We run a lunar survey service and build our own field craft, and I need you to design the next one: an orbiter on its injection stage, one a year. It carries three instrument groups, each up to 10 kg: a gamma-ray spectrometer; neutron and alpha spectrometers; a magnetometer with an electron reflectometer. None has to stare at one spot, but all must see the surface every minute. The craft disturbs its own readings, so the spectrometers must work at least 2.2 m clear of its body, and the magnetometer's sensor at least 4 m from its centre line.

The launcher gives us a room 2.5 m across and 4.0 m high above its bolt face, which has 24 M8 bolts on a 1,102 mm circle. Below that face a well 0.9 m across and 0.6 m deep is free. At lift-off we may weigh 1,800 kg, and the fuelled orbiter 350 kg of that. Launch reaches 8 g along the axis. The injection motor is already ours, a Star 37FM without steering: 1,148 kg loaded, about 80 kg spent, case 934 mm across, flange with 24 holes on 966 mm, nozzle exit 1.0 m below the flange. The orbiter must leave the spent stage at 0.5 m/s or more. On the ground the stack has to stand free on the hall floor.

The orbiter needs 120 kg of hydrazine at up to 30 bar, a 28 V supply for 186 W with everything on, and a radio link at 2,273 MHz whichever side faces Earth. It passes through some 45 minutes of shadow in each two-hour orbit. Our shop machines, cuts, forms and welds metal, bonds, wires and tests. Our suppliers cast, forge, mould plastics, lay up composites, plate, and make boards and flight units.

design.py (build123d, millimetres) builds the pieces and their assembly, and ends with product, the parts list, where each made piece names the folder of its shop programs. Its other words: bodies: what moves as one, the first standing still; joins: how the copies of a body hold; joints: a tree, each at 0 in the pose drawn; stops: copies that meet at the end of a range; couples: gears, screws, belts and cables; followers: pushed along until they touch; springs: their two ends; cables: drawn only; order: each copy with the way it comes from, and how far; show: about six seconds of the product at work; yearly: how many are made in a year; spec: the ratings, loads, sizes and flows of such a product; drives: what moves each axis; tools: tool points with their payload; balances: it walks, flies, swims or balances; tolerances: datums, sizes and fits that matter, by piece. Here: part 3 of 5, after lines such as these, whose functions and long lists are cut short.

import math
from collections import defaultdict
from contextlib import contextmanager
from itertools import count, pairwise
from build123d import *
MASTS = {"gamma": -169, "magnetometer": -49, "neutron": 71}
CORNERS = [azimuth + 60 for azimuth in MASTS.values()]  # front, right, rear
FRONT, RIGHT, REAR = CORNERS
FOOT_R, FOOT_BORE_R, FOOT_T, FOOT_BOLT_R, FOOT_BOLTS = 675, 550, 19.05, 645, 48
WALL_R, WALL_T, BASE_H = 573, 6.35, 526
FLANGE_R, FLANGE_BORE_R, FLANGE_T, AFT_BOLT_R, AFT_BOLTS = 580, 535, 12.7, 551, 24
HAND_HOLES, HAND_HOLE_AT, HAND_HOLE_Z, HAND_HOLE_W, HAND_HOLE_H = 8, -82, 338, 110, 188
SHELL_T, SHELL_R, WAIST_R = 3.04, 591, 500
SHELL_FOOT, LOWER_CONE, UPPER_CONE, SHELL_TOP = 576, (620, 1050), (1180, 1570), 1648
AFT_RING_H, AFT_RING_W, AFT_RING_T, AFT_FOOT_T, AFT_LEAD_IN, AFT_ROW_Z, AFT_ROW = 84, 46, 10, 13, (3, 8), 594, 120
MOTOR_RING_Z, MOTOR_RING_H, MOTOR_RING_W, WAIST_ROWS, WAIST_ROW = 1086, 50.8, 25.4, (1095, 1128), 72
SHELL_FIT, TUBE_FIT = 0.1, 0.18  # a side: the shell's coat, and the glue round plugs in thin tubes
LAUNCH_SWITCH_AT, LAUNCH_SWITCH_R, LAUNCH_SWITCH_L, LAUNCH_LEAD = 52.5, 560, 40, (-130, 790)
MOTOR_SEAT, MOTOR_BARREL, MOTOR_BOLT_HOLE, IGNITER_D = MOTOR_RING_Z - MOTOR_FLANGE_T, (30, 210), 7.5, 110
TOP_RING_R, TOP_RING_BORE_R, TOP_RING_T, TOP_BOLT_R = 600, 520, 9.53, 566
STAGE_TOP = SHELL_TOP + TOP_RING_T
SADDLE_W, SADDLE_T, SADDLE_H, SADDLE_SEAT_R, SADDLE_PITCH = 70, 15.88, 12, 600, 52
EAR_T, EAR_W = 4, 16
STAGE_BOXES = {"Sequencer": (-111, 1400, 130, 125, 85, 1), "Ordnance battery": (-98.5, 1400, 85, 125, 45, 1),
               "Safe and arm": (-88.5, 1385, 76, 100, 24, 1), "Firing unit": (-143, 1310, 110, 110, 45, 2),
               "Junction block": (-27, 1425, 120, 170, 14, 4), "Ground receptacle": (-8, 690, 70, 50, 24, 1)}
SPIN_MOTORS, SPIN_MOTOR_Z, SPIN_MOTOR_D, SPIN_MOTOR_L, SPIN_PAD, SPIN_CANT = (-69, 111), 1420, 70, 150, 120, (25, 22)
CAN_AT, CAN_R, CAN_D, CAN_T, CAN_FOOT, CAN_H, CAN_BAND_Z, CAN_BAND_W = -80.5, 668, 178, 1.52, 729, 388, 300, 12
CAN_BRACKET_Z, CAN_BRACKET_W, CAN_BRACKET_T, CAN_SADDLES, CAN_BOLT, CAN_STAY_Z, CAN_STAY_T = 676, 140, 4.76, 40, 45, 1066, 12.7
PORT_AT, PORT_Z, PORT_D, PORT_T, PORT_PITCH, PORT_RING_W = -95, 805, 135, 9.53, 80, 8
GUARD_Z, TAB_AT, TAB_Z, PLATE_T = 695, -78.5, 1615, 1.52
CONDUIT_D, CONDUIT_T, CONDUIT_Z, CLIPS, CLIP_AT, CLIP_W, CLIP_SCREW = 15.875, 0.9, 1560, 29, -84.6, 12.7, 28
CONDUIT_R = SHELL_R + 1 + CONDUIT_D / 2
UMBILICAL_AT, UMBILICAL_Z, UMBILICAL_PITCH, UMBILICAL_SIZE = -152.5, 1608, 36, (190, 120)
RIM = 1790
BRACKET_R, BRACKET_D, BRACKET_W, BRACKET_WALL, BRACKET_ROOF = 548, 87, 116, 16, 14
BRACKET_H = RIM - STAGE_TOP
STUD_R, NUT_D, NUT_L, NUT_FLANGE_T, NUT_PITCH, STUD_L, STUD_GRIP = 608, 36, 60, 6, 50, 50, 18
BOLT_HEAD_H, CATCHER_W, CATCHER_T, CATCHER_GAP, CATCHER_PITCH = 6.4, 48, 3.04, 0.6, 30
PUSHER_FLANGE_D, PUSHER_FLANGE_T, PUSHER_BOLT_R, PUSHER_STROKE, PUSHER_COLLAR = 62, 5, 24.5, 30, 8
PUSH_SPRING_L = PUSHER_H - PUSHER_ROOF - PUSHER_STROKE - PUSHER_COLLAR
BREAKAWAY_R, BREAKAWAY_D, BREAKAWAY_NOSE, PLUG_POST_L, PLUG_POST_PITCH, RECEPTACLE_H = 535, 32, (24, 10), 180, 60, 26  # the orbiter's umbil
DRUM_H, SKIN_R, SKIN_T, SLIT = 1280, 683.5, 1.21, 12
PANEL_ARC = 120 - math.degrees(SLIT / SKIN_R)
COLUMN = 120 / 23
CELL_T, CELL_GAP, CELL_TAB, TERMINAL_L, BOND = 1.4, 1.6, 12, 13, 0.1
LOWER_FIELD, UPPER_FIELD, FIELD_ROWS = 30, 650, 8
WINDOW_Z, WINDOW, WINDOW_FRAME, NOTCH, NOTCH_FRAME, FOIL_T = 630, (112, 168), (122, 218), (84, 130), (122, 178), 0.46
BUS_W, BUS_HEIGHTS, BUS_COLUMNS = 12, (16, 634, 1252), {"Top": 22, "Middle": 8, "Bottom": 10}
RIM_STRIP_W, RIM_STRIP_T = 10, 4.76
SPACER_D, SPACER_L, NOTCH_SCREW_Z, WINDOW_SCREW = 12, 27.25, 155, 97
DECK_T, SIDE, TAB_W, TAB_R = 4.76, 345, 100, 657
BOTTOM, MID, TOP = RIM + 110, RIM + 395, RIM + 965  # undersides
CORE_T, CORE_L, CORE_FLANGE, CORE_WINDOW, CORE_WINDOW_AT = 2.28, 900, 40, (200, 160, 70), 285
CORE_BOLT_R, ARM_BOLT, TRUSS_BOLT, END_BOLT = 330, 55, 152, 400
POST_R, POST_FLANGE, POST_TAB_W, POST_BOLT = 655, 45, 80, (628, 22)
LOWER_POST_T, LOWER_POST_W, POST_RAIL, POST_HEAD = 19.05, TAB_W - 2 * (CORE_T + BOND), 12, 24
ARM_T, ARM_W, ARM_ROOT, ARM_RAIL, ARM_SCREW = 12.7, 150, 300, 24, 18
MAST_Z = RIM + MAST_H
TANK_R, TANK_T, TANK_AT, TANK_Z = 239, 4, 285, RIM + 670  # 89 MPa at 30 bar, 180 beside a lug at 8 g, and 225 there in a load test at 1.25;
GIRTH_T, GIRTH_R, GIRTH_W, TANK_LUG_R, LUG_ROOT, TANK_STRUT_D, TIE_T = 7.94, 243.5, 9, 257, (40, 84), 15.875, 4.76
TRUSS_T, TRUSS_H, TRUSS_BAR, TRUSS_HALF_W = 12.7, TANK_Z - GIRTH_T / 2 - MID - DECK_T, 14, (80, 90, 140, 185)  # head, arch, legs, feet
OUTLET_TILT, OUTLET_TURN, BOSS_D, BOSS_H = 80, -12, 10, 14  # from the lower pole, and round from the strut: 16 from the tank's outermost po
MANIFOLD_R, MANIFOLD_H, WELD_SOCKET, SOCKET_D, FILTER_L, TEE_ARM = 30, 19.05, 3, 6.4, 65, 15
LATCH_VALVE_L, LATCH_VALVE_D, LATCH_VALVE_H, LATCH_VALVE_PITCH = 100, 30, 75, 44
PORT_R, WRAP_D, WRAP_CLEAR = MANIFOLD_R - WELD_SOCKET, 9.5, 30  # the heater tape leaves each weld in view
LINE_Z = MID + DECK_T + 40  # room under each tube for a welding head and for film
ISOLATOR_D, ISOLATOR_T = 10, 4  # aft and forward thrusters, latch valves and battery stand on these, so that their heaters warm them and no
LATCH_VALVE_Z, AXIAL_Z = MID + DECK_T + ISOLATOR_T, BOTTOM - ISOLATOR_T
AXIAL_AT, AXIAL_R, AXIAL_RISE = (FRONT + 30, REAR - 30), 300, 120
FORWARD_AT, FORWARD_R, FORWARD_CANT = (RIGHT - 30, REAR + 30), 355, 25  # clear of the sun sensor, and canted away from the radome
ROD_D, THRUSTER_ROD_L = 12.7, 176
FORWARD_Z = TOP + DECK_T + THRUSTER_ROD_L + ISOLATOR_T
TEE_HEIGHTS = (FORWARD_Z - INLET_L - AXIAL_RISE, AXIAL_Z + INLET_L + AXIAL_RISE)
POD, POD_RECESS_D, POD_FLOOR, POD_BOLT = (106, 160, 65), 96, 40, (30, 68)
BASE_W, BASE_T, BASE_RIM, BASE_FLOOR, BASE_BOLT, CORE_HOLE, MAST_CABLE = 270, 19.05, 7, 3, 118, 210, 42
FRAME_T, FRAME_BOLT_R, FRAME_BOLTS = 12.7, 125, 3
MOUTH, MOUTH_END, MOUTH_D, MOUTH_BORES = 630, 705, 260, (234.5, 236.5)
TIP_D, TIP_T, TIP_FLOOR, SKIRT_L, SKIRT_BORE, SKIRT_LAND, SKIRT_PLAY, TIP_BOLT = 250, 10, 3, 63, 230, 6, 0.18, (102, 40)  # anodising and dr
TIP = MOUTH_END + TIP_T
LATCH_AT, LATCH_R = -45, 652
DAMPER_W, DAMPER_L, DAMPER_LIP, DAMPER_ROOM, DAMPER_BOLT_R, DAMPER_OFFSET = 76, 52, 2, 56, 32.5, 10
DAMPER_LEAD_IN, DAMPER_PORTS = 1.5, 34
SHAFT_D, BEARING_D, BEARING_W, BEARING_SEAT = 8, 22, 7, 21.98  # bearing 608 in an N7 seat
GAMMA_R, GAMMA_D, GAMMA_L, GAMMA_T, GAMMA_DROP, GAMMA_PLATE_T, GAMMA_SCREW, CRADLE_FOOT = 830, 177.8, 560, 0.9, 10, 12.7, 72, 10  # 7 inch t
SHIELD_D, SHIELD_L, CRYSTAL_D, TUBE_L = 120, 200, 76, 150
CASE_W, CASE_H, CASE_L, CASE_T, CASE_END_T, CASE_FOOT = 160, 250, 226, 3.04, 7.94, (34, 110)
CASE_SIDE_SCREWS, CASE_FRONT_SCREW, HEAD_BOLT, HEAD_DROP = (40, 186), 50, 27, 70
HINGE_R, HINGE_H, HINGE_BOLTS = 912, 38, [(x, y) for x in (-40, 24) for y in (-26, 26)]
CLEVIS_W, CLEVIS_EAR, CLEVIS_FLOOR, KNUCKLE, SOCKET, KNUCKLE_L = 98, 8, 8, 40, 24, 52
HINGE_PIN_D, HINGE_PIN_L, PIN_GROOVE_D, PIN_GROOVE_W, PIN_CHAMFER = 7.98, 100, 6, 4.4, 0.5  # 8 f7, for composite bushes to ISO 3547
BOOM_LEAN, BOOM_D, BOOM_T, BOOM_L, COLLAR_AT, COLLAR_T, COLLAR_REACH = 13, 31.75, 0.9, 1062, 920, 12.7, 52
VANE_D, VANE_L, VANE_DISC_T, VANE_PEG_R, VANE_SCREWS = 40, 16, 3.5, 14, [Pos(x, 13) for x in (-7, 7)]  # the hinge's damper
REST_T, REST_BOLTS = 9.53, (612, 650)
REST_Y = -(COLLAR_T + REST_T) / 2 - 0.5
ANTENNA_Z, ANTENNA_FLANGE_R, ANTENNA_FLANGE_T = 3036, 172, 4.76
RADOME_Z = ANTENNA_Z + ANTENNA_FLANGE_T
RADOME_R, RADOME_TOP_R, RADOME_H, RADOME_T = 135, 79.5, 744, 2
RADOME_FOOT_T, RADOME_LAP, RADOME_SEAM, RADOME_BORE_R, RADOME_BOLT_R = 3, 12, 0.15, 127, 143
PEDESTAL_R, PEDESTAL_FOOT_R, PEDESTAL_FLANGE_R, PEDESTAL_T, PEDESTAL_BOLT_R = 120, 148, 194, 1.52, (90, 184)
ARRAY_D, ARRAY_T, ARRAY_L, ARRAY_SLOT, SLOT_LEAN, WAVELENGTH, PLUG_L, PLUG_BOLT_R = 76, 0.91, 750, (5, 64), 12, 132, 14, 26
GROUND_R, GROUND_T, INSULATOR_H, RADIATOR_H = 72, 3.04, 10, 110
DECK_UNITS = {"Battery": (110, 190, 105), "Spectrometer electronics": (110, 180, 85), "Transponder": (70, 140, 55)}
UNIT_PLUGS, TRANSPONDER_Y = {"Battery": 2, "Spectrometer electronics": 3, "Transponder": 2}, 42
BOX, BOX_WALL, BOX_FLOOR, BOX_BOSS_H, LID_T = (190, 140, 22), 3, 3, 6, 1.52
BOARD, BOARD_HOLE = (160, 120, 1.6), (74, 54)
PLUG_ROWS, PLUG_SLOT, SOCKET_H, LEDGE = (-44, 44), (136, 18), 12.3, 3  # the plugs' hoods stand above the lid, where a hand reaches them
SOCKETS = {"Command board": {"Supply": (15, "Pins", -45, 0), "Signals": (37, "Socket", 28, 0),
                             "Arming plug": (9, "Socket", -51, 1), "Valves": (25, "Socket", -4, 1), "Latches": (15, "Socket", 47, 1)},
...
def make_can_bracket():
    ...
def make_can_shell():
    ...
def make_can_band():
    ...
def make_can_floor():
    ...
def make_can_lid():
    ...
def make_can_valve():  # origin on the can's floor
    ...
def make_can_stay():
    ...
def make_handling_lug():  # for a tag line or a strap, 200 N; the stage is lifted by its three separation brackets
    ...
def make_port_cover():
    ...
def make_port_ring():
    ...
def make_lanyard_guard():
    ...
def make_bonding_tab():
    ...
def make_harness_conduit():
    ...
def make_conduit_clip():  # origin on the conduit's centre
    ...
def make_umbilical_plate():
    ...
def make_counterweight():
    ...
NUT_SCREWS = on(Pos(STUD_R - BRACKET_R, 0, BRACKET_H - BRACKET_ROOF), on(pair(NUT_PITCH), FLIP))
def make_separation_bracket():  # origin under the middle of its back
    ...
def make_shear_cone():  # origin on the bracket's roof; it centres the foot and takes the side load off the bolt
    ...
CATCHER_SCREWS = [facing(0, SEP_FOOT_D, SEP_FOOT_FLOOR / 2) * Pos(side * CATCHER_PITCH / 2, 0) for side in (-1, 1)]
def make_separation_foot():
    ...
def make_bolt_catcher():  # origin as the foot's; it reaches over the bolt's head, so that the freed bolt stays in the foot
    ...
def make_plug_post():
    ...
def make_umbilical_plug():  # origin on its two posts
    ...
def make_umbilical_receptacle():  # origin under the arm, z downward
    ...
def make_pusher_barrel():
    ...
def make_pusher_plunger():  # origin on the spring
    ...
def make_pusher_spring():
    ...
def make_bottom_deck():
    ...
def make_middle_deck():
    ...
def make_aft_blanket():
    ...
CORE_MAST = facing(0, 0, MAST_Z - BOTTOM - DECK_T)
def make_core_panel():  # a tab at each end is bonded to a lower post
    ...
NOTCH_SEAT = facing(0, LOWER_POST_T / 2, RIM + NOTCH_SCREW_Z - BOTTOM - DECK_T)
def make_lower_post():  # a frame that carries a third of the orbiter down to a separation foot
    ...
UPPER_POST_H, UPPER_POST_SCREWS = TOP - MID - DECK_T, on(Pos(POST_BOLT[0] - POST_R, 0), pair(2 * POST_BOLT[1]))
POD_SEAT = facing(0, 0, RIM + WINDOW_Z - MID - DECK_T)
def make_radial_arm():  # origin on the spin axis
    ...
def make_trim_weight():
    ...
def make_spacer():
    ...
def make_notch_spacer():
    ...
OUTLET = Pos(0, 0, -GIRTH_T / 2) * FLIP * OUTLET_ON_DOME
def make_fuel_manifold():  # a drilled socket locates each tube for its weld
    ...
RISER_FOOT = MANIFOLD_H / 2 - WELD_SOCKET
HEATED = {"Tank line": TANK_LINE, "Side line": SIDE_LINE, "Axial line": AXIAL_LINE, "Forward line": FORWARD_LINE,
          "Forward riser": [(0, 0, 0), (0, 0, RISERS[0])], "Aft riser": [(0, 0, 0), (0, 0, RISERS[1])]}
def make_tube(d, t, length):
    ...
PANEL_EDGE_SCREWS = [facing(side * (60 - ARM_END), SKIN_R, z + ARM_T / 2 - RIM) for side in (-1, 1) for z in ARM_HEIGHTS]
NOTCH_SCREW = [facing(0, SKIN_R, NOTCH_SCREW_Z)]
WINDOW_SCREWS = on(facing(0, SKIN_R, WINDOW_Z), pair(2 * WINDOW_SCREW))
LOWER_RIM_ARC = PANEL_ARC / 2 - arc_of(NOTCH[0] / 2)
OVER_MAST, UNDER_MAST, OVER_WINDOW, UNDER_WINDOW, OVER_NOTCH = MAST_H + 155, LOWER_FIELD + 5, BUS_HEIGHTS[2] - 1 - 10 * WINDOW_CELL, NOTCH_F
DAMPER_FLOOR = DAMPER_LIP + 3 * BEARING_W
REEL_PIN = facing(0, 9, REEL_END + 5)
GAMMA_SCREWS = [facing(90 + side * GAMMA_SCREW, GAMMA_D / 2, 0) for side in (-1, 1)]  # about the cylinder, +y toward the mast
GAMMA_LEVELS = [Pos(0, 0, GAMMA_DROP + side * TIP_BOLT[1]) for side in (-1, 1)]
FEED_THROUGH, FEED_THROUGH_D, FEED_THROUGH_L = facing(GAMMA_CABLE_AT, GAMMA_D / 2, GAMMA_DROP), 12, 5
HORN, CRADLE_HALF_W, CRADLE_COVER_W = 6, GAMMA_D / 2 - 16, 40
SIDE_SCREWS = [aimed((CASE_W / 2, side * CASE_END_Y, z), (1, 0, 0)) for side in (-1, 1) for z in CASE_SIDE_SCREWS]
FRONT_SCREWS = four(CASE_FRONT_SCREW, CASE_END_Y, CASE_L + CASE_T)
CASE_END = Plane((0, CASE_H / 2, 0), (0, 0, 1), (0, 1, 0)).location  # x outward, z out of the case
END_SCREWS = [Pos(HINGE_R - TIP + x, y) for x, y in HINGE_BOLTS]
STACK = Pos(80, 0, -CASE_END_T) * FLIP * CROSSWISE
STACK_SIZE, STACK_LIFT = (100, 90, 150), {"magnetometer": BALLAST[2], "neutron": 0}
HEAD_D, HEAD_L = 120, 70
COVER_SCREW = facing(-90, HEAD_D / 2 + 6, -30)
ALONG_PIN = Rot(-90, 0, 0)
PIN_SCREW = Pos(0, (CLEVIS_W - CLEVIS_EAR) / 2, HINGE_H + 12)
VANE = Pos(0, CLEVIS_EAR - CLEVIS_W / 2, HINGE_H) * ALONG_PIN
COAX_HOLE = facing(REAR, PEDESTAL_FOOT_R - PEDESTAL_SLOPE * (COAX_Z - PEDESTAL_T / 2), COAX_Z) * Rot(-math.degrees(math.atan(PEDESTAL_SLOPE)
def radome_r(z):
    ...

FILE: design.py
def make_radome_foot():
    seat, rim = ((radome_r(z) - RADOME_T - BOND, z) for z in (RADOME_FOOT_T, RADOME_FOOT_T + RADOME_LAP))
    with BuildPart() as part:
        revolve(outline((RADOME_BORE_R, 0), (RADOME_BOLT_R + 7, 0), (RADOME_BOLT_R + 7, RADOME_FOOT_T), seat, rim, (RADOME_BORE_R, rim[1])), Axis.Z)
        holes(circle(RADOME_BOLT_R, 8, RADOME_FOOT_T), CLEAR[4], RADOME_FOOT_T)
    return part.part


def make_slotted_array():  # for 2273 MHz: a coaxial line round the low-gain feed; each wavelength, four half-wave slots lean across its current
    with BuildPart() as part:
        extrude(annulus(ARRAY_D / 2, ARRAY_D / 2 - ARRAY_T), ARRAY_L)
        for k in range(5):
            for place in row(ARRAY_D / 2, 4, PLUG_L + (k + 0.5) * WAVELENGTH, 45):
                window(place * Rot(0, 0, SLOT_LEAN), *ARRAY_SLOT, 2, 8)
    return part.part


def make_array_plug():
    with BuildPart() as part:
        revolve(steps((ARRAY_D - 2 * (ARRAY_T + TUBE_FIT), PLUG_L), bore=16), Axis.Z)
        holes(circle(PLUG_BOLT_R, 3, PLUG_L), 4, PLUG_L)
    return part.part


def make_ground_plane():
    with BuildPart() as part:
        extrude(annulus(GROUND_R, 4), GROUND_T)
        holes(circle(PLUG_BOLT_R, 3, GROUND_T), CLEAR[4], GROUND_T)
    return part.part


def make_radiator_insulator():
    with BuildPart() as part:
        revolve(steps((30, INSULATOR_H), bore=12), Axis.Z)
    return part.part


def make_low_gain_radiator():  # a conical monopole
    with BuildPart() as part:
        revolve(outline((0, 3), (5.95, 3), (5.95, INSULATOR_H), (9, INSULATOR_H), (22, RADIATOR_H / 2), (22, RADIATOR_H / 2 + 4), (0, RADIATOR_H / 2 + 4)), Axis.Z)
    return part.part


# ---------------------------------------------------------------- equipment

def make_deck_unit(name):
    return boxed(*DECK_UNITS[name], UNIT_PLUGS[name])


def make_grommet(hole, length):  # origin under its flange
    with BuildPart() as part:
        revolve(steps((hole - BOND, 0), (hole + 5, 2), bore=hole - 4, start=-length), Axis.Z)
    return part.part


def make_electronics_case():
    length, width, height = BOX
    with BuildPart() as part:
        with BuildSketch():
            RectangleRounded(length + 24, width, 6)
        extrude(amount=EAR_T)
        with BuildSketch():
            RectangleRounded(length, width, 6)
        extrude(amount=height)
        with BuildSketch(Plane.XY.offset(BOX_FLOOR + BOX_BOSS_H)) as room:
            Rectangle(length - 2 * BOX_WALL, width - 2 * BOX_WALL)
            with Locations(*LID_SCREWS):
                Rectangle(9, 9, mode=Mode.SUBTRACT)
            fillet([v for v in room.vertices() if abs(v.X) > length / 2 - 4 or abs(v.Y) > width / 2 - 4], 5)
        extrude(amount=height, mode=Mode.SUBTRACT)
        with BuildSketch(Plane.XY.offset(BOX_FLOOR)):
            RectangleRounded(2 * BOARD_HOLE[0] - 8, BOARD[1] - 2 * LEDGE, 6)
        extrude(amount=BOX_BOSS_H, mode=Mode.SUBTRACT)
        holes(raised(BOX_FEET, EAR_T), CLEAR[4], EAR_T)
        holes(four(*BOARD_HOLE, BOX_FLOOR + BOX_BOSS_H), 3, BOX_FLOOR + BOX_BOSS_H)
        tapped(raised(LID_SCREWS, height), 3, 8)
    return part.part


def make_electronics_lid():
    with BuildPart() as part:
        with BuildSketch():
            RectangleRounded(*BOX[:2], 6)
            with Locations(*[(0, y) for y in PLUG_ROWS]):
                RectangleRounded(*PLUG_SLOT, 4, mode=Mode.SUBTRACT)
        extrude(amount=LID_T)
        holes(raised(LID_SCREWS, LID_T), CLEAR[3], LID_T)
    return part.part


def make_board(name):
    with BuildPart() as part:
        Box(*BOARD, align=OVER)
        holes(four(*BOARD_HOLE, BOARD[2]), 3.2, BOARD[2])
        holes([Pos(x + side * JACK_PITCH[ways] / 2, PLUG_ROWS[k], BOARD[2]) for ways, _, x, k in SOCKETS[name].values() for side in (-1, 1)], 3.2, BOARD[2])
    return part.part


def make_sensor_rod():
    return rod(ROD_D, SENSOR_ROD_L, 4, 10)

def make_sun_sensor():
    with BuildPart() as part:
        Box(40, SUN_PITCH + 14, EAR_T, align=OVER)
        Box(36, SUN_PITCH - 12, 34, align=OVER)
        window(facing(0, 18, 19), 76, 8, 2, 4)
        holes(raised(pair(SUN_PITCH), EAR_T), CLEAR[4], EAR_T)
    return part.part


def make_sensor_stalk():  # 700 N/mm at the limb sensor, 130 Hz
    return make_tube(STALK_D, STALK_T, SENSOR_ROD_L)


def make_stalk_plug():
    with BuildPart() as part:
        revolve(steps((STALK_D - 2 * (STALK_T + TUBE_FIT), PLUG_L), bore=STALK_BORE), Axis.Z)
        holes(raised(STALK_HOLES, PLUG_L), 4, PLUG_L)
    return part.part


def make_limb_sensor():
    head = Pos(LIMB_HEAD, 0, 42)
    with BuildPart() as part:
        with Locations((-STALK_D / 2, 0)):
            Box(STALK_D / 2 + LIMB_HEAD + 32, STALK_D, EAR_T, align=(Align.MIN, Align.CENTER, Align.MIN))
        with Locations(head * Rot(0, -14, 0)):
            Box(76, 110, 60)
        with Locations((LIMB_HEAD + 2, 0)):
            Box(50, 44, 20, align=OVER)
        holes([head * Rot(0, 76, 0) * Pos(0, 0, 38)], 36, 10)
        holes(raised(LIMB_SCREWS, EAR_T), CLEAR[4], EAR_T)
    return part.part


def make_sun_shade():
    t, peak = SHADE_T / 2, 314
    with BuildPart() as part:
        extrude(strip([(28, t), (0, t), (0, 20)], SHADE_T, [1.5 * SHADE_T], Plane.YZ), 50, both=True)
        with BuildSketch(Plane.XZ):
            Polygon((-50, 10), (50, 10), (76, peak - 80), (33, peak), (-220, peak - 104), (-220, 120), align=None)
        extrude(amount=t, both=True)
        holes(raised(SHADE_SCREWS, SHADE_T), CLEAR[4], SHADE_T)
    return part.part


# ---------------------------------------------------------------- standard parts

def make_cap_screw(d, length):
    head = {3: 5.5, 4: 7, 5: 8.5, 6: 10, 8: 13}[d]
    with BuildPart() as part:
        revolve(steps((d, 0), (head, d), start=-length), Axis.Z)
        with BuildSketch(Plane.XY.offset(d)):
            RegularPolygon({3: 2.5, 4: 3, 5: 4, 6: 5, 8: 6}[d] / 2, 6, major_radius=False)
        extrude(amount=-0.55 * d, mode=Mode.SUBTRACT)
    return part.part


def make_button_screw(d, length):
    with BuildPart() as part:
        revolve(outline((0, -length), (d / 2, -length), (d / 2, 0), (0.95 * d, 0), (0.95 * d, 0.1 * d), (0.75 * d, 0.35 * d), (0.4 * d, 0.55 * d), (0, 0.55 * d)), Axis.Z)
        with BuildSketch(Plane.XY.offset(0.55 * d)):
            RegularPolygon(0.3 * d, 6, major_radius=False)
        extrude(amount=-0.3 * d, mode=Mode.SUBTRACT)
    return part.part


def make_clinch_nut(d):
    hole, body, height = CLINCH[d]
    with BuildPart() as part:
        revolve(steps((hole, 0), (body, height), bore=d, start=-0.9), Axis.Z)
    return part.part


def make_bearing_ring(d, bore):
    return make_tube(d, (d - bore) / 2, BEARING_W)


def make_shaft_seal():
    with BuildPart() as part:
        revolve(outline((BEARING_D / 2, 0), (BEARING_D / 2, BEARING_W), (9.5, BEARING_W), (9.5, 2), (7, 2), (SHAFT_D / 2 + 1, 5), (SHAFT_D / 2, 5), (SHAFT_D / 2, 4.5), (7, 0)), Axis.Z)
    return part.part


def make_o_ring():
    with BuildPart() as part:
        Torus(27, 1)
    return part.part


def make_set_screw(d, length):
    with BuildPart() as part:
        Cylinder(d / 2, length, align=UNDER)
        chamfer(part.edges().group_by(Axis.Z)[0], 0.12 * d)
        with BuildSketch():
            RegularPolygon(d / 4, 6, major_radius=False)
        extrude(amount=-d / 2, mode=Mode.SUBTRACT)
    return part.part


def make_spring_pin():  # ISO 8752, 3 x 16
    with BuildPart() as part:
        Cylinder(1.5, 16, align=UNDER)
        chamfer(part.edges().filter_by(GeomType.CIRCLE), 0.6, 0.3)
        Cylinder(0.9, 16, align=UNDER, mode=Mode.SUBTRACT)
        Box(3, 0.36, 16, align=(Align.MIN, Align.CENTER, Align.MAX), mode=Mode.SUBTRACT)
    return part.part


def make_hinge_bush():
    with BuildPart() as part:
        revolve(steps((10, 0), (15, 1), bore=8.04, start=-8.5), Axis.Z)
    return part.part


# Hoist eye, DIN 580 M8
EYE_BOLT_D = 8  # thread, major diameter
EYE_BOLT_PITCH = 1.25  # thread pitch
EYE_BOLT_L = 13  # thread length below the collar
EYE_BOLT_COLLAR = 20  # collar diameter
EYE_BOLT_E = 6  # collar height
EYE_BOLT_OUTER = 36  # ring, outer diameter
EYE_BOLT_INNER = 20  # ring, inner diameter
EYE_BOLT_H = 36  # from the seat to the ring's top


def make_eye_bolt_bolt():
    wire = (EYE_BOLT_OUTER - EYE_BOLT_INNER) / 2
    middle = EYE_BOLT_H - EYE_BOLT_OUTER / 2
    with BuildPart() as bolt:
        Cylinder(EYE_BOLT_D / 2, EYE_BOLT_L, align=(Align.CENTER, Align.CENTER, Align.MAX))
        chamfer(bolt.faces().sort_by(Axis.Z)[0].edges(), EYE_BOLT_PITCH * 0.6)
        # the collar rises as a cone into the ring
        Cylinder(EYE_BOLT_COLLAR / 2, 0.45 * EYE_BOLT_E, align=(Align.CENTER, Align.CENTER, Align.MIN))
        with Locations((0, 0, 0.45 * EYE_BOLT_E)):
            Cone(0.49 * EYE_BOLT_COLLAR, 0.28 * wire, 0.55 * EYE_BOLT_E, align=(Align.CENTER, Align.CENTER, Align.MIN))
        with Locations(Location((0, 0, middle), (90, 0, 0))):
            Torus(EYE_BOLT_OUTER / 2 - wire / 2, wire / 2)
    return bolt.part


# ---------------------------------------------------------------- every copy, in the order in which it is fitted

PLACES, BODIES, JOINS, STEPS = defaultdict(list), defaultdict(list, stage=[]), [], [[]]
UP, DOWN, OUT = (0, 0, 1), (0, 0, -1), (1, 0, 0)


def point(place):
    return [round(v, 3) for v in place.position]


def heading(place, way=UP):
    return [round(v, 5) for v in (place * Pos(way)).position - place.position]


def placed(name, place, body):
    PLACES[name].append(place)
    BODIES[body].append(f"{name}-{len(PLACES[name])}")
    return BODIES[body][-1]


def put(name, places, way=UP, travel=40, body="orbiter", via=()):
    """Fits copies from `way`, in each place's own frame, and before that by the moves of `via` (outward, sideways, up).
    Those that come the same way share a step."""
    names, batches = [], defaultdict(list)
    for place in on(HOME, places):
        names.append(placed(name, place, body))
        radial = turned(math.degrees(math.atan2(place.position.Y, place.position.X)))
        batches[tuple(tuple(heading(*move)) for move in ((place, way), *((radial, move) for move in via)))].append(names[-1])
    for (source, *more), batch in batches.items():
        STEPS[-1].append({"put": batch, **({"path": [[travel * v for v in source], *more]} if via else {"from": source, "travel": travel})})
    return names


def put_unit(place, parts, **step):
    """A bought unit of a fixed and a moving part."""
    names = [placed(name, place, body) for name, body in parts]
    STEPS[-1].append({"put": names, **(step or {"from": heading(place), "travel": 50})})
    return names


def screws(d, length, places, body="orbiter", head="Cap", via=()):
    """Every screw has a patch of thread lock, against the shaking of the launch."""
    return put(f"{head} screw with thread lock M{d}x{length}", places, UP, length + 2, body, via)


def clinch(d, places, sheet):
    join(put(f"Clinch nut M{d}", places, UP, 6), sheet, "press")


def join(these, those, how):
    JOINS.extend([a, b, how] for a in these for b in those)


@contextmanager
def group(name, place, way=UP, travel=100):
    """What is put inside is built aside, and then fitted as one."""
    STEPS.append([])
    yield
    inner = STEPS.pop()
    STEPS[-1] += [{"group": name, "steps": inner}, {"put": ["@" + name], "from": heading(place, way), "travel": travel}]


def level(z):
    return Pos(0, 0, z)


def build_base():
    stage = dict(body="stage")
    foot = put("Foot flange", HOME, **stage)
    walls = [put("Base wall", turned(HAND_HOLE_AT + 180 / HAND_HOLES + a, 0, FOOT_T), **stage) for a in (0, 180)]
    flange = put("Base flange", level(BASE_H - FLANGE_T), **stage)
    join(walls[0], walls[1], "weld")
    join(walls[0] + walls[1], foot + flange, "weld")
    return walls


def bolt_to_base(walls):  # from below, through the hand holes
    hand_holes = row(AFT_BOLT_R - 80, HAND_HOLES, HAND_HOLE_Z, HAND_HOLE_AT)
    for place in behind(circle(AFT_BOLT_R, AFT_BOLTS, BASE_H), FLANGE_T):
        start = raised(place, 30)[0].position
        hole = min(hand_holes, key=lambda other: (other.position - start).length)
        moves = (start - place.position, hole.position - start, 200 * Vector(heading(hole)))
        STEPS[-1].append({"put": [placed("Cap screw with thread lock M8x25", place, "stage")], "path": [[round(v, 2) for v in move] for move in moves]})
    for k in range(HAND_HOLES):
        join(put("Hand-hole cover", turned(HAND_HOLE_AT + (k - 1) * 360 / HAND_HOLES, 0, HAND_HOLE_Z), OUT, body="stage"), walls[k // 4], "glue")  # taped, so that it peels off


def build_stage(walls):
    stage, from_inside = dict(body="stage"), ((-200, 0, 0), (0, 0, 1100))
    with group("stage shell", HOME, UP, 600):
        shell = put("Stage shell", HOME, **stage)
        put("Motor ring", raised(HALF_TURNS, MOTOR_RING_Z), DOWN, 600, **stage)
        screws(5, 12, WAIST_SCREWS, "stage", "Button")
        put("Harness conduit", level(CONDUIT_Z), UP, 120, **stage)
        put("Conduit clip", circle(CONDUIT_R, CLIPS, CONDUIT_Z, CLIP_AT), OUT, **stage)
        screws(4, 10, behind(CLIP_SCREWS, SHELL_T + SHELL_FIT), "stage", "Button", from_inside)
        join(put("Saddle", SADDLES, **stage), shell, "glue")
        put("Handling lug", LUG_SEATS, **stage)
        cover = put("Port cover", PORT, **stage)
        join(put("Port ring", raised(PORT, PORT_T), **stage), cover, "glue")
        stay = put("Can stay", CAN_STAY, OUT, **stage)
        screws(5, 12, behind(FITTING_SCREWS, SHELL_T + SHELL_FIT), "stage", "Button", from_inside)
        join(put("Lanyard guard", on_shell(PORT_AT, GUARD_Z), **stage), shell, "glue")
        join(put("Bonding tab", turned(TAB_AT, 0, TAB_Z), OUT, **stage), shell, "glue")
        spacers = on(UMBILICAL, pair(UMBILICAL_PITCH))
        put("Spacer", spacers, **stage)
        screws(4, 10, behind(spacers, SHELL_T + SHELL_FIT), "stage", "Button", from_inside)
        put("Umbilical plate", raised(UMBILICAL, SPACER_L), **stage)
        screws(4, 10, raised(spacers, SPACER_L + SHELL_T), "stage", "Button")
        put("Top ring", level(SHELL_TOP), **stage)
        screws(6, 12, behind(on(level(SHELL_TOP), TOP_RING_SCREWS), SHELL_T), "stage", via=from_inside)
        put("Plug post", raised(PLUG_POSTS, STAGE_TOP), **stage)
        screws(4, 20, behind(raised(PLUG_POSTS, SHELL_TOP), SHELL_T), "stage", via=from_inside)
        brackets = put("Separation bracket", BRACKETS, **stage)
        for bracket, place in zip(brackets, BRACKETS):
            join(put("Shear cone", place * Pos(STUD_R - BRACKET_R, 0, BRACKET_H), **stage), [bracket], "press")
        screws(6, 25, behind(on(BRACKETS, BRACKET_SCREWS), TOP_RING_T + SHELL_T), "stage", via=from_inside)
        put("Solid motor", level(MOTOR_SEAT), DOWN, 1250, **stage)
        screws(6, 20, behind(raised(MOTOR_SCREWS, MOTOR_SEAT), 0), "stage")
        join(put("Mast grommet", on_shell(*LAUNCH_LEAD), **stage), shell, "glue")
        for k, half in enumerate(raised(HALF_TURNS, BASE_H), 1):
            with group(f"aft ring half {k}", HOME, DOWN, 520):
                put("Aft ring", half, **stage)
                put("Launch switch", half * turned(LAUNCH_SWITCH_AT, LAUNCH_SWITCH_R, AFT_FOOT_T), **stage)
        screws(5, 12, AFT_SCREWS, "stage", "Button")
    bolt_to_base(walls)
    for name, seat in BOX_SEATS.items():
        put(name, raised(seat, SADDLE_H), **stage)
        screws(4, 12, on(raised(seat, SADDLE_H), ears(STAGE_BOXES[name][3])), "stage")
    put("Spin motor", raised(SPIN_SEATS, SADDLE_H), **stage)
    screws(4, 12, on(raised(SPIN_SEATS, SADDLE_H), ears(SPIN_PAD)), "stage")
    for k in range(COUNTERWEIGHT_STACK):
        put("Counterweight", raised(COUNTERWEIGHT_SEATS, SADDLE_H + k * COUNTERWEIGHT[2]), **stage)
    screws(4, 35, on(COUNTERWEIGHT_SEATS, ears(COUNTERWEIGHT_EARS, SADDLE_H + COUNTERWEIGHT_STACK * COUNTERWEIGHT[2])), "stage")
    put("Can bracket", CAN, OUT, **stage)
    screws(4, 12, on(CAN, CAN_BRACKET_SCREWS), "stage")
    with group("nutation damper", CAN, OUT):
        can = put("Damper can", CAN, **stage)
        join(put("Can floor", CAN, DOWN, **stage) + put("Can lid", raised(CAN, CAN_H - 24), **stage), can, "glue")
        join(put("Can band", raised(CAN, CAN_BAND_Z), UP, 100, **stage), can, "glue")
    join(can, stay, "glue")
    screws(5, 16, behind(on(CAN, four(CAN_BOLT, CAN_BOLT)), CAN_BRACKET_T), "stage")
    put("Can valve", CAN, DOWN, 20, **stage)
    put("Pusher spring", PUSHERS, **stage)
    for k, place in enumerate(PUSHERS, 1):
        put("Pusher plunger", raised(place, PUSH_SPRING_L), body=f"pusher {k}")
    put("Pusher barrel", PUSHERS, UP, 240, **stage)
    screws(4, 12, on(PUSHERS, circle(PUSHER_BOLT_R, 3, PUSHER_FLANGE_T)), "stage")
    put("Umbilical plug", raised(BREAKAWAY, STAGE_TOP + PLUG_POST_L), **stage)
    screws(4, 12, raised(PLUG_POSTS, STAGE_TOP + PLUG_POST_L + EAR_T), "stage")


def fit_unit(name, places, length=8):
    put(name, places)
    screws(4, length, on(places, ears(DECK_UNITS[name][1])))


def isolate(places, host):
    """Bonds an isolator round each tapped hole, so that it stays there until its screw is in."""
    join(put("Thermal isolator", places, UP, 10), host, "glue")


def core_screws(z):
    """Those that pass through an arm, and the others."""
    return [on(level(z), on(SIDE_FRAMES, some)) for some in (ARM_SCREWS, PANEL_END_SCREWS)]


def build_lower_bay():
    floor = BOTTOM + DECK_T
    deck = put("Bottom deck", level(BOTTOM))
    join(put("Aft blanket", level(BOTTOM), DOWN), deck, "glue")
    put("Separation foot", FEET, DOWN)
    posts = []
    for azimuth in CORNERS:
        place = turned(azimuth, POST_BOLT[0], floor)
        with group(f"lower post at {azimuth}", place):
            posts += put("Lower post", place)
            put("Notch spacer", place * NOTCH_SEAT)
            screws(4, 25, behind(place * NOTCH_SEAT, LOWER_POST_T))
    screws(6, 25, raised(POST_SCREWS, floor + POST_RAIL), via=[(100, 0, 0)])
    for k, (name, azimuth) in enumerate(MASTS.items()):
        place = turned(azimuth, SIDE, floor)
        with group(f"{name} core panel", place):
            panel = put("Core panel", place)
            clinch(5, raised(on(turned(azimuth), CORE_SCREWS), floor + CORE_T) + behind(raised(on(turned(azimuth), CORE_SCREWS + TRUSS_SCREWS), MID), CORE_T), panel)
            clinch(5, behind(on(place * CORE_MAST, four(BASE_BOLT, BASE_BOLT)), CORE_T), panel)
        join(panel, [posts[k - 1], posts[k]], "glue")
    put("Radial arm", raised(SIDE_FRAMES, ARM_HEIGHTS[0]), DOWN)
    through, others = core_screws(BOTTOM)
    screws(5, 25, behind(through, ARM_T))
    screws(5, 10, behind(others, 0))
    put("Umbilical receptacle", RECEPTACLE)
    screws(4, 12, on(RECEPTACLE, raised(RAIL_SCREWS, EAR_T)))
    isolate(on(BATTERY, ears(DECK_UNITS["Battery"][1], floor)), deck)
    isolate(on(on(raised(AXIALS, BOTTOM), FLIP), THRUSTER_SCREWS), deck)
    fit_unit("Battery", raised(BATTERY, floor + ISOLATOR_T), 12)
    fit_unit("Spectrometer electronics", raised(SPECTROMETER_BOX, floor))


def wrap(line):
    """Winds heater tape on each copy of a line."""
    for k, place in enumerate(PLACES[line], 1):
        heater = [placed(f"{line} heater", place, "orbiter")]
        STEPS[-1].append({"put": heater, "in_place": "wound"})
        join(heater, [f"{line}-{k}"], "glue")


def fit_axial_lines(fitting, line, riser, azimuths, z, turn):
    tee = put(fitting, turned(azimuths[0], 0, z) * turn)
    lines = put(line, [turned(azimuth, 0, z) * turn for azimuth in azimuths])
    join(riser + lines, tee, "weld")
    return tee, lines


def build_feed():
    """Welded and X-rayed on the bench: each tank feeds the manifold through a filter and a latch valve."""
    manifold = put("Fuel manifold", level(LINE_Z))
    risers = put("Forward riser", level(LINE_Z + RISER_FOOT)), put("Aft riser", level(LINE_Z - RISER_FOOT) * FLIP)
    join(risers[0] + risers[1] + put("Pressure transducer", facing(RIGHT, PORT_R, LINE_Z)), manifold, "weld")
    side_lines, tank_lines = put("Side line", [turned(azimuth, 0, LINE_Z) for azimuth in SIDE_THRUSTERS], OUT), []
    join(side_lines, manifold, "weld")
    for azimuth, place in zip(MASTS.values(), LATCH_VALVES):
        valve = put("Latch valve", raised(place, LATCH_VALVE_Z), OUT)
        strainer = put("Fuel filter", facing(azimuth, PORT_R + LATCH_VALVE_L, LINE_Z))
        tank_lines += put("Tank line", turned(azimuth, 0, LINE_Z), OUT)
        join(manifold + strainer, valve, "weld")
        join(tank_lines[-1:], strainer, "weld")
    return risers, side_lines, tank_lines


def build_propulsion():  # every joint in the fuel system is an orbital or TIG weld
    floor = MID + DECK_T
    with group("middle deck", HOME, UP, 300):
        deck = put("Middle deck", level(MID))
        isolate(on(raised(LATCH_VALVES, floor), pair(LATCH_VALVE_PITCH)), deck)
        with group("fuel feed", HOME, UP, 200):
            risers, side_lines, tank_lines = build_feed()
        screws(4, 12, on(raised(LATCH_VALVES, LATCH_VALVE_Z + EAR_T), pair(LATCH_VALVE_PITCH)))
        cross, aft_lines = fit_axial_lines("Fuel cross", "Axial line", risers[1], AXIAL_AT, TEE_HEIGHTS[1], FLIP)
        join(put("Fill valve", behind(level(TEE_HEIGHTS[1]), TEE_ARM)), cross, "weld")  # under the cross, reached through the bottom deck
        put("Tank strut", raised(TANK_FEET, floor))
        put("Core strut", raised(STRUT_FEET, floor))
        screws(6, 16, behind(raised(TANK_FEET, MID), 0))
        screws(8, 20, behind(raised(STRUT_FEET, MID), 0))
    put("Radial arm", raised(SIDE_FRAMES, ARM_HEIGHTS[1]))
    through, others = core_screws(floor)
    screws(5, 25, raised(through, ARM_T))
    screws(5, 10, others)
    put("Tank truss", on(SIDE_FRAMES, Pos(CORE_BOLT_R, 0, floor)))
    screws(5, 25, raised(on(SIDE_FRAMES, TRUSS_SCREWS), floor + TRUSS_T))
    aft = on(raised(AXIALS, AXIAL_Z), FLIP)
    for thruster, line in zip(put("Axial thruster", aft, UP, 100), aft_lines):
        join([thruster], [line], "weld")
    screws(4, 12, on(aft, raised(THRUSTER_SCREWS, EAR_T)))
    for k, tank in enumerate(TANKS):
        with group(f"tank {k + 1}", tank, UP, 600):
            girth = put("Tank girth", tank)
            upper, lower = put("Upper tank dome", raised(tank, GIRTH_T / 2)), put("Lower tank dome", behind(tank, GIRTH_T / 2))
            join(upper + lower, girth, "weld")
            outlet = put("Tank boss", tank * OUTLET)
            join(outlet, lower, "weld")
            for half, turn in ((upper, HOME), (lower, FLIP)):  # gas at the top, a drain at the bottom
                pole = tank * turn * level(GIRTH_T / 2 + TANK_R)
                boss = put("Tank boss", pole)
                join(half + put("Fill valve", raised(pole, BOSS_H)), boss, "weld")
            join(put("Tank heater", behind(tank, GIRTH_T / 2), UP, 170), lower, "glue")
        screws(6, 20, on(tank, raised(TANK_LUGS, GIRTH_T / 2)))
        join([tank_lines[k]], outlet, "weld")
    put("Tank tie", level(TANK_Z + GIRTH_T / 2), UP, 300)
    screws(4, 12, raised(TIE_SCREWS, TANK_Z + GIRTH_T / 2 + TIE_T))
    for azimuth in CORNERS:
        place = turned(azimuth, POST_R, floor)
        with group(f"upper post at {azimuth}", place, OUT):
            post = put("Upper post", place)
            clinch(6, behind(on(raised(place, UPPER_POST_H), UPPER_POST_SCREWS), CORE_T), post)
            if azimuth in SIDE_THRUSTERS:
                pod, seats = PODS[SIDE_THRUSTERS.index(azimuth)], on(place * POD_SEAT, pair(2 * WINDOW_SCREW))
                put("Spacer", seats)
                screws(4, 10, behind(seats, CORE_T), head="Button")
                put("Thruster pod", pod)
                screws(4, 10, behind(on(pod, four(*POD_BOLT)), CORE_T), head="Button")
                join(put("Side thruster", raised(pod, POD_FLOOR), UP, 120), [side_lines[SIDE_THRUSTERS.index(azimuth)]], "weld")
                screws(4, 12, on(pod, raised(THRUSTER_SCREWS, POD_FLOOR + EAR_T)))
    screws(6, 16, raised(POST_SCREWS, floor + CORE_T), via=((-36, 0, 0), (0, -150, 0), (300, 0, 0)))
    _, forward_lines = fit_axial_lines("Fuel tee", "Forward line", risers[0], FORWARD_AT, TEE_HEIGHTS[0], HOME)
    return forward_lines


PODS = [facing(azimuth, POST_R, RIM + WINDOW_Z) * turn for azimuth, turn in zip(SIDE_THRUSTERS, HALF_TURNS)]
ROOF = TOP + DECK_T
RESTS = [turned(MASTS["magnetometer"], 0, ROOF + ARM_T, side * REST_Y) for side in (1, -1)]
BOOM_PULLER = RESTS[0] * Pos(REST_PIN.X, -REST_T / 2, REST_PIN.Z) * Rot(90, 0, 0)


def build_top_deck(forward_lines):
    with group("top deck", HOME):
        deck = put("Top deck", level(TOP))
        clinch(5, behind(raised(on(SIDE_FRAMES, ARM_SCREWS), TOP), 0), deck)
        rods = on(FORWARDS, THRUSTER_SCREWS)
        for place, post in zip(rods, put("Thruster rod", raised(rods, ROOF))):
            isolate(raised(place, ROOF + THRUSTER_ROD_L), [post])
        put("Sensor rod", raised(SENSOR_FEET, ROOF))
        with group("limb sensor stalk", HOME):
            stalk = put("Sensor stalk", raised(LIMB_SENSOR, ROOF))
            join(put("Stalk plug", raised(LIMB_SENSOR, ROOF), DOWN) + put("Stalk plug", raised(LIMB_SENSOR, ROOF + SENSOR_ROD_L - PLUG_L)), stalk, "glue")
        screws(4, 12, behind(raised(rods + SENSOR_FEET + STALK_FEET, TOP), 0))
    screws(6, 12, raised(POST_SCREWS, ROOF))
    put("Hoist eye", on(raised(STRUT_FEET, ROOF), CROSSWISE), UP, 20)
    for thruster, line in zip(put("Forward thruster", raised(FORWARDS, FORWARD_Z), UP, 100), forward_lines):
        join([thruster], [line], "weld")
    screws(4, 16, raised(rods, FORWARD_Z + EAR_T))
    for line in HEATED:  # after the last weld and the leak test, while the sides are still open
        wrap(line)
    put("Radial arm", raised(SIDE_FRAMES, ROOF))
    screws(5, 20, raised(on(SIDE_FRAMES, ARM_SCREWS), ROOF + ARM_T))
    put("Boom rest", RESTS)
    screws(4, 20, behind(on(RESTS, [Pos(x, 0) for x in REST_BOLTS]), ARM_T))
    fit_unit("Transponder", raised(TRANSPONDERS, ROOF))
    for board, place in zip(BOARD_BOXES, raised(BOARD_BOXES.values(), ROOF)):
        put("Electronics case", place)
        screws(4, 8, on(place, raised(BOX_FEET, EAR_T)))
        put(board, raised(place, BOX_FLOOR + BOX_BOSS_H))
        screws(3, 8, on(place, four(*BOARD_HOLE, BOX_FLOOR + BOX_BOSS_H + BOARD[2])))
        put("Electronics lid", raised(place, BOX[2]))
        screws(3, 8, on(place, raised(LID_SCREWS, BOX[2] + LID_T)))
    with group("antenna", HOME):
        build_antenna()
    screws(4, 6, circle(PEDESTAL_BOLT_R[1], 8, ROOF + PEDESTAL_T))
    put("Sun sensor", raised(SUN_SENSOR, ROOF + SENSOR_ROD_L))
    put("Limb sensor", raised(LIMB_SENSOR, ROOF + SENSOR_ROD_L))
    screws(4, 12, raised(SENSOR_FEET + on(LIMB_SENSOR, LIMB_SCREWS), ROOF + SENSOR_ROD_L + EAR_T))
    put("Sun shade", Pos(*SHADE_AT, ROOF))
    screws(4, 6, on(Pos(*SHADE_AT, ROOF + SHADE_T), SHADE_SCREWS))


def build_antenna():
    top = RADOME_Z + ARRAY_L
    flange = put("Antenna flange", level(ANTENNA_Z))
    join(put("Coax grommet", level(ANTENNA_Z) * FLIP), flange, "glue")
    with group("slotted array", HOME):
        array = put("Slotted array", level(RADOME_Z))
        join(put("Array plug", level(RADOME_Z), DOWN) + put("Array plug", level(top - PLUG_L)), array, "glue")  # silver-filled epoxy
    screws(4, 12, behind(circle(PLUG_BOLT_R, 3, ANTENNA_Z), 0))
    ground = put("Ground plane", level(top))
    screws(4, 12, circle(PLUG_BOLT_R, 3, top + GROUND_T))
    insulator = put("Radiator insulator", level(top + GROUND_T))
    join(ground + put("Low-gain radiator", level(top + GROUND_T)), insulator, "glue")
    with group("radome", HOME, UP, 900):
        foot = put("Radome foot", level(RADOME_Z))
        halves = put("Radome half", on(on(level(RADOME_Z), HALF_TURNS), Pos(0, RADOME_SEAM / 2, RADOME_SEAM / 2)), (0, 1, 0), 160)
        join(foot + halves[:1], halves[1:], "glue")
        join(foot, halves[:1], "glue")
    screws(4, 8, circle(RADOME_BOLT_R, 8, RADOME_Z + RADOME_FOOT_T), head="Button")
    pedestal = put("Antenna pedestal", level(ROOF), DOWN)
    join(put("Coax grommet", level(ROOF) * COAX_HOLE), pedestal, "glue")
    screws(4, 6, behind(circle(PEDESTAL_BOLT_R[0], 6, ANTENNA_Z), PEDESTAL_T))


MAST_FRAMES = {name: facing(azimuth, 0, MAST_Z) for name, azimuth in MASTS.items()}

PULLERS = {name: mast * facing(LATCH_AT, MOUTH_D / 2, LATCH_R) for name, mast in MAST_FRAMES.items()}
TIPS = {name: mast * level(TIP) * Rot(0, 0, 90 * (name == "neutron")) for name, mast in MAST_FRAMES.items()}


def build_damper(name, place):
    reel = f"{name} reel"
    housing = put("Damper housing", place)
    rings = [("Bearing outer ring", "orbiter"), ("Bearing inner ring", reel)]
    reel_outer, reel_inner = put_unit(place * level(DAMPER_LIP), rings)
    seal, = put("Shaft seal", place * level(DAMPER_LIP + BEARING_W))
    with group(f"{name} damper rotor", place, UP, 80):  # a sleeve presses the drum's bearing on by its inner ring
        rotor = put("Damper rotor", place, UP, 80, reel)
        drum_outer, drum_inner = put_unit(place * level(DAMPER_FLOOR - BEARING_W), rings, **{"from": heading(place, DOWN), "travel": 60})
    join([reel_outer, seal, drum_outer], housing, "press")  # the punch bears on the drum, and by its pins on the outer ring under it
    join([reel_inner, drum_inner], rotor, "press")  # the anvil backs the reel's bearing by its inner ring, through the housing's lip
    with group(f"{name} damper cover", place, UP, 20):
        put("Damper cover", raised(place, DAMPER_L))
        put("O-ring", raised(place, DAMPER_L - 3.075), DOWN, 10)
    screws(3, 8, on(place, circle(DAMPER_BOLT_R, 4, DAMPER_L + 3, 45)))
    for closure, port in zip(("Expansion bellows", "Fill screw"), on(place, raised(pair(DAMPER_PORTS), DAMPER_L + 3))):
        put(closure, port, UP, 10)
    spool = put("Lanyard reel", place, DOWN, 40, reel)
    join(put("Reel pin", place * REEL_PIN * level(-1), UP, 60, reel), spool, "press")
    lanyard = [placed("Lanyard", place, reel)]
    STEPS[-1].append({"put": lanyard, "in_place": "wound"})
    join(lanyard, spool, "linked")


def build_mast(name, mast):
    with group(f"{name} mast", mast, UP, 520):
        base = put("Mast base", raised(mast, SIDE))
        join(put("Mast grommet", mast * Pos(-MAST_CABLE, 0, SIDE + BASE_FLOOR)), base, "glue")
        with group(f"{name} damper", mast, DOWN):
            build_damper(name, mast * DAMPER)
        screws(5, 10, raised(on(mast * DAMPER, DAMPER_FEET), BASE_FLOOR))
        lattice = put("Coilable mast", mast * turned(60, 0, SIDE + BASE_FLOOR))  # the latch pin ends between two longerons
        canister = put("Canister", raised(mast, SIDE + BASE_RIM), UP, 380)
        with group(f"{name} mouth", mast):
            mouth = put("Canister mouth", raised(mast, MOUTH))
            put("Canister frame", raised(mast, MOUTH - FRAME_T), DOWN)
            screws(4, 20, behind(on(mast, circle(FRAME_BOLT_R, FRAME_BOLTS, MOUTH, 30)), FRAME_T))
        tip = put("Tip plate", raised(TIPS[name], -TIP_T), UP, 80, f"{name} tip")
        join(put("Mast grommet", mast * Pos(-MAST_CABLE, 0, TIP), body=f"{name} tip"), tip, "glue")
        join(base + mouth, canister, "glue")
        join(base + tip, lattice, "glue")
    put("Cap screw with thread lock M5x12", on(mast, four(BASE_BOLT, BASE_BOLT, SIDE + BASE_RIM)), UP, 450)
    put_unit(PULLERS[name], [("Pin puller", "orbiter"), ("Puller pin", f"{name} pin")])
    feet = on(turned(MASTS[name]), FRAME_SCREWS)
    screws(5, 25, behind(raised(feet, ARM_HEIGHTS[0]), 0) + raised(feet, ARM_HEIGHTS[1] + ARM_T))


def build_panel(azimuth):
    frame, windowed = turned(azimuth, 0, RIM), azimuth in SIDE_THRUSTERS

    def bond(name, *spots, way=OUT):
        names = put(name, [frame * turned(column * COLUMN, 0, z) for column, z in spots], way, 20)
        join(names, panel, "glue")  # cells and strips lie on an insulating film
        return names

    def lay(name, column, z, *strips):
        join(bond(name, (column, z)), strips, "solder")

    with group(f"drum panel at {azimuth}", frame, OUT, 500):
        panel = put("Window panel" if windowed else "Plain panel", frame)
        bond("Upper rim strip", (0, DRUM_H - RIM_STRIP_T), way=UP)
        bond("Lower rim strip", *[(side * (PANEL_ARC - LOWER_RIM_ARC) / 2 / COLUMN, 0) for side in (-1, 1)], way=DOWN)
        bond("Notch frame", (0, 0))
        if side := {FRONT: 1, RIGHT: -1}.get(azimuth):
            bond("Slit strip", (side * (60 - ARM_END) / COLUMN, 0))
        top, = bond("Top bus strip", (0, BUS_HEIGHTS[2]))
        bottoms = bond("Bottom bus strip", (-6, BUS_HEIGHTS[0]), (6, BUS_HEIGHTS[0]))
        if windowed:
            middles = bond("Middle bus strip", (-5, BUS_HEIGHTS[1]), (5, BUS_HEIGHTS[1]))
            bond("Window frame", (0, 0))
            lay("Solar module over window", 0, OVER_WINDOW, top)
            lay("Solar module under window", 0, UNDER_WINDOW)
        else:
            middles = bond("Middle bus strip", (-5, BUS_HEIGHTS[1])) + bond("Bottom bus strip", (4, BUS_HEIGHTS[1]))
            lay("Narrow solar module", 0, UPPER_FIELD, middles[1], top)
            lay("Solar module over notch", 0, OVER_NOTCH, middles[1])
        for side, bottom, middle in zip((-1, 1), bottoms, middles):
            lay("Solar module", 5 * side, LOWER_FIELD, bottom, middle)
            lay("Solar module", 5 * side, UPPER_FIELD, middle, top)
            lay("Solar module over mast", 10 * side, OVER_MAST, top)
            lay("Solar module under mast", 10 * side, UNDER_MAST, bottom)
    screws(4, 10, on(frame, PANEL_EDGE_SCREWS + raised(NOTCH_SCREW + WINDOW_SCREWS * windowed, FOIL_T)), head="Button")


def build_gamma():
    frame, body = MAST_FRAMES["gamma"] * GAMMA, "gamma tip"
    with group("gamma-ray spectrometer", MAST_FRAMES["gamma"]):
        housing = put("Gamma housing", frame, body=body)
        with group("gamma detector", frame, UP, 600):
            shield = put("Gamma shield", frame, body=body)
            crystal = put("Gamma crystal", frame, UP, 150, body)
            join(put("Photomultiplier", raised(frame, CRYSTAL_D / 2), UP, 80, body) + shield, crystal, "glue")
            join(put("Photomultiplier", behind(frame, SHIELD_L / 2), body=body), shield, "glue")
            for place, way in zip(on(frame, GAMMA_LEVELS), (DOWN, UP)):
                join(put("Gamma ring", place, way, 260, body), shield, "glue")
        join(put("Gamma cap", raised(frame, GAMMA_L / 2) + behind(frame, GAMMA_L / 2), body=body), housing, "glue")
        join(put("Gamma feed-through", frame * FEED_THROUGH, body=body), housing, "glue")
        cradles = put("Gamma cradle", on(frame, GAMMA_LEVELS), (0, 1, 0), 120, body)
        screws(5, 16, raised(on(on(frame, GAMMA_LEVELS), GAMMA_SCREWS), HORN), body, "Button")
        neck = frame * Pos(0, GAMMA_R - TIP - CRADLE_FOOT - CRADLE_COVER_W / 2 - 1, GAMMA_DROP)
        join(put("Cradle cover", on(neck, row(CRADLE_HALF_W, 2, 0)), body=body), cradles, "glue")
    screws(5, 16, on(TIPS["gamma"], four(*TIP_BOLT, CRADLE_FOOT)), body)


def build_case(name, front, head, drop):
    frame, body = TIPS[name], f"{name} tip"
    ends = on(on(frame, HALF_TURNS), CASE_END)
    put("Case end", ends[1], body=body)
    if lift := STACK_LIFT[name]:
        put("Tip ballast", ends[1] * STACK, body=body)
    stack = ends[1] * STACK * level(lift)
    put("Instrument electronics", stack, body=body)
    screws(4, 25 if lift else 10, on(stack, ears(STACK_SIZE[1])), body)
    put("Case side", on(frame, HALF_TURNS), OUT, body=body)
    put("Case end", ends[0], body=body)
    screws(4, 10, on(on(frame, HALF_TURNS), SIDE_SCREWS), body, "Button")
    with group(f"{name} front", frame):
        put(front, raised(frame, CASE_L), body=body)
        seat = frame * Pos(0, -drop, CASE_L + CASE_T)
        put(head, seat, body=body)
        screws(4, 10, behind(on(seat, four(HEAD_BOLT, HEAD_BOLT)), CASE_T), body, "Button")
    screws(4, 10, on(frame, FRONT_SCREWS), body, "Button")
    return ends, seat


def build_boom():
    frame, tip = HINGE * LEANING, "magnetometer tip"
    put("Hinge clevis", HINGE, body=tip)
    screws(4, 16, on(HINGE, [Pos(x, y, CLEVIS_FLOOR) for x, y in HINGE_BOLTS]), tip)
    with group("magnetometer boom", HINGE, UP, 70):
        knuckle = put("Boom knuckle", frame, body="boom")
        cheeks = [frame * turn * Pos(0, KNUCKLE / 2) * ALONG_PIN for turn in HALF_TURNS]
        join(put("Hinge bush", cheeks, body="boom"), knuckle, "press")
        tube = put("Boom tube", raised(frame, SOCKET), body="boom")
        join(knuckle + put("Boom collar", raised(frame, COLLAR_AT), UP, 160, "boom") + put("Sensor adapter", raised(frame, BOOM_L), body="boom"), tube, "glue")
        put("Magnetometer sensor", raised(frame, BOOM_L + 4), body="boom")
        for place in circle(22.5, 4, BOOM_L, 45):
            screw = placed("Cap screw with thread lock M4x12", frame * place * FLIP, "boom")
            STEPS[-1].append({"put": [screw], "path": [heading(frame * place, move) for move in ((0, 0, -14), (100, 0, 0))]})
        put_unit(HINGE * VANE, [("Hinge damper", tip), ("Hinge damper rotor", "boom")], **{"from": heading(HINGE * VANE, DOWN), "travel": 30})
        put("Hinge sleeve", raised(cheeks[0], 1.1), body=tip)
        put("Hinge spring", raised(HINGE, HINGE_H), (0, 1, 0), body=tip)
    put("Hinge pin", HINGE * Pos(0, -HINGE_PIN_L / 2, HINGE_H) * ALONG_PIN, UP, 110, tip)
    screws(4, 8, HINGE * PIN_SCREW * level(PIN_GROOVE_D / 2 - 4), tip, "Set")
    screws(4, 16, on(HINGE * VANE, behind(VANE_SCREWS, CLEVIS_EAR)), tip)


def build_instruments():
    build_gamma()
    with group("neutron package", TIPS["neutron"]):
        ends, _ = build_case("neutron", "Neutron front", "Alpha spectrometer", 0)
        put("Neutron tube", on(ends, Pos(HINGE_R - TIP - 8, 0)), body="neutron tip")
        screws(4, 10, on(ends, raised(END_SCREWS, EAR_T)), "neutron tip")
    with group("magnetic package", TIPS["magnetometer"]):
        _, seat = build_case("magnetometer", "Magnetic front", "Electron reflectometer", HEAD_DROP)
        put("Reflectometer cover", raised(seat, HEAD_L), UP, 80, "magnetometer tip")
        screws(3, 6, seat * level(HEAD_L) * COVER_SCREW, "magnetometer tip", "Set")
        build_boom()
    for name in ("neutron", "magnetometer"):
        screws(5, 10, on(TIPS[name], four(*TIP_BOLT, CASE_T)), f"{name} tip")
    put_unit(BOOM_PULLER, [("Pin puller", "orbiter"), ("Puller pin", "boom pin")])


def balance():
    seats = {"bottom": level(ARM_HEIGHTS[0]) * FLIP, "top": level(ARM_HEIGHTS[2] + ARM_T)}
    for (mast, arm), n in TRIM_STACKS.items():
        seat = turned(MASTS[mast], TRIM_R) * seats[arm]
        for k in range(n):
            put("Trim weight", raised(seat, k * TRIM_T))
        screws(4, {1: 16, 2: 25, 3: 30, 4: 35}[n], on(seat, raised(RAIL_SCREWS, n * TRIM_T)))


build_stage(build_base())
with group("orbiter", HOME, UP, 300):
    build_lower_bay()
    build_top_deck(build_propulsion())
    for mast_name, mast_frame in MAST_FRAMES.items():
        build_mast(mast_name, mast_frame)
    for corner in CORNERS:
        build_panel(corner)
    build_instruments()
    balance()
NUTS = [bracket * Pos(STUD_R - BRACKET_R, 0, BRACKET_H - BRACKET_ROOF) for bracket in BRACKETS]
put("Separation nut", NUTS, DOWN, 2, "stage", [(100, 0, 0)])
screws(5, 16, raised(on(BRACKETS, NUT_SCREWS), NUT_FLANGE_T), "stage", via=[(100, 0, 0)])
put("Separation bolt", NUTS, UP, STUD_L + 1, via=[(120, 0, 0)])
put("Bolt catcher", FEET, OUT, 110)
screws(4, 10, on(FEET, raised(CATCHER_SCREWS, CATCHER_T)), head="Button")


def copies(name, piece):
    return [place * piece for place in PLACES[name]]


if __name__ == "__main__":
    assembly = Compound(children=[
        *copies("Foot flange", make_foot_flange()),  # Foot flange
        *copies("Base wall", make_base_wall()),  # Base wall
        *copies("Base flange", make_base_flange()),  # Base flange
        *copies("Hand-hole cover", make_hand_hole_cover()),  # Hand-hole cover
        *copies("Aft ring", make_aft_ring()),  # Aft ring
        *copies("Launch switch", make_launch_switch()),  # Launch switch
        *copies("Stage shell", make_stage_shell()),  # Stage shell
        *copies("Motor ring", make_motor_ring()),  # Motor ring
        *copies("Harness conduit", make_harness_conduit()),  # Harness conduit
        *copies("Conduit clip", make_conduit_clip()),  # Conduit clip
        *copies("Saddle", make_saddle()),  # Saddle
        *copies("Handling lug", make_handling_lug()),  # Handling lug
        *copies("Port cover", make_port_cover()),  # Port cover
        *copies("Port ring", make_port_ring()),  # Port ring
        *copies("Can stay", make_can_stay()),  # Can stay
        *copies("Lanyard guard", make_lanyard_guard()),  # Lanyard guard
        *copies("Bonding tab", make_bonding_tab()),  # Bonding tab
        *copies("Spacer", make_spacer()),  # Spacer
        *copies("Umbilical plate", make_umbilical_plate()),  # Umbilical plate
        *copies("Top ring", make_top_ring()),  # Top ring
        *copies("Plug post", make_plug_post()),  # Plug post
        *copies("Umbilical plug", make_umbilical_plug()),  # Umbilical plug
        *copies("Umbilical receptacle", make_umbilical_receptacle()),  # Umbilical receptacle
        *copies("Separation bracket", make_separation_bracket()),  # Separation bracket
        *copies("Shear cone", make_shear_cone()),  # Shear cone
        *copies("Solid motor", make_solid_motor()),  # Solid motor
        *copies("Sequencer", make_stage_box("Sequencer")),  # Sequencer
        *copies("Ordnance battery", make_stage_box("Ordnance battery")),  # Ordnance battery
        *copies("Safe and arm", make_stage_box("Safe and arm")),  # Safe and arm
        *copies("Firing unit", make_stage_box("Firing unit")),  # Firing unit
        *copies("Junction block", make_stage_box("Junction block")),  # Junction block
        *copies("Ground receptacle", make_stage_box("Ground receptacle")),  # Ground receptacle
        *copies("Spin motor", make_spin_motor()),  # Spin motor
        *copies("Counterweight", make_counterweight()),  # Counterweight
        *copies("Can bracket", make_can_bracket()),  # Can bracket
        *copies("Damper can", make_can_shell()),  # Damper can
        *copies("Can band", make_can_band()),  # Can band
        *copies("Can floor", make_can_floor()),  # Can floor
        *copies("Can lid", make_can_lid()),  # Can lid
        *copies("Can valve", make_can_valve()),  # Can valve
        *copies("Pusher spring", make_pusher_spring()),  # Pusher spring
        *copies("Pusher plunger", make_pusher_plunger()),  # Pusher plunger
        *copies("Pusher barrel", make_pusher_barrel()),  # Pusher barrel
        *copies("Bottom deck", make_bottom_deck()),  # Bottom deck
        *copies("Aft blanket", make_aft_blanket()),  # Aft blanket
        *copies("Separation foot", make_separation_foot()),  # Separation foot
        *copies("Bolt catcher", make_bolt_catcher()),  # Bolt catcher
        *copies("Lower post", make_lower_post()),  # Lower post
        *copies("Notch spacer", make_notch_spacer()),  # Notch spacer
        *copies("Core panel", make_core_panel()),  # Core panel
        *copies("Radial arm", make_radial_arm()),  # Radial arm
        *copies("Trim weight", make_trim_weight()),  # Trim weight
        *copies("Battery", make_deck_unit("Battery")),  # Battery
        *copies("Spectrometer electronics", make_deck_unit("Spectrometer electronics")),  # Spectrometer electronics
        *copies("Middle deck", make_middle_deck()),  # Middle deck
        *copies("Fuel manifold", make_fuel_manifold()),  # Fuel manifold
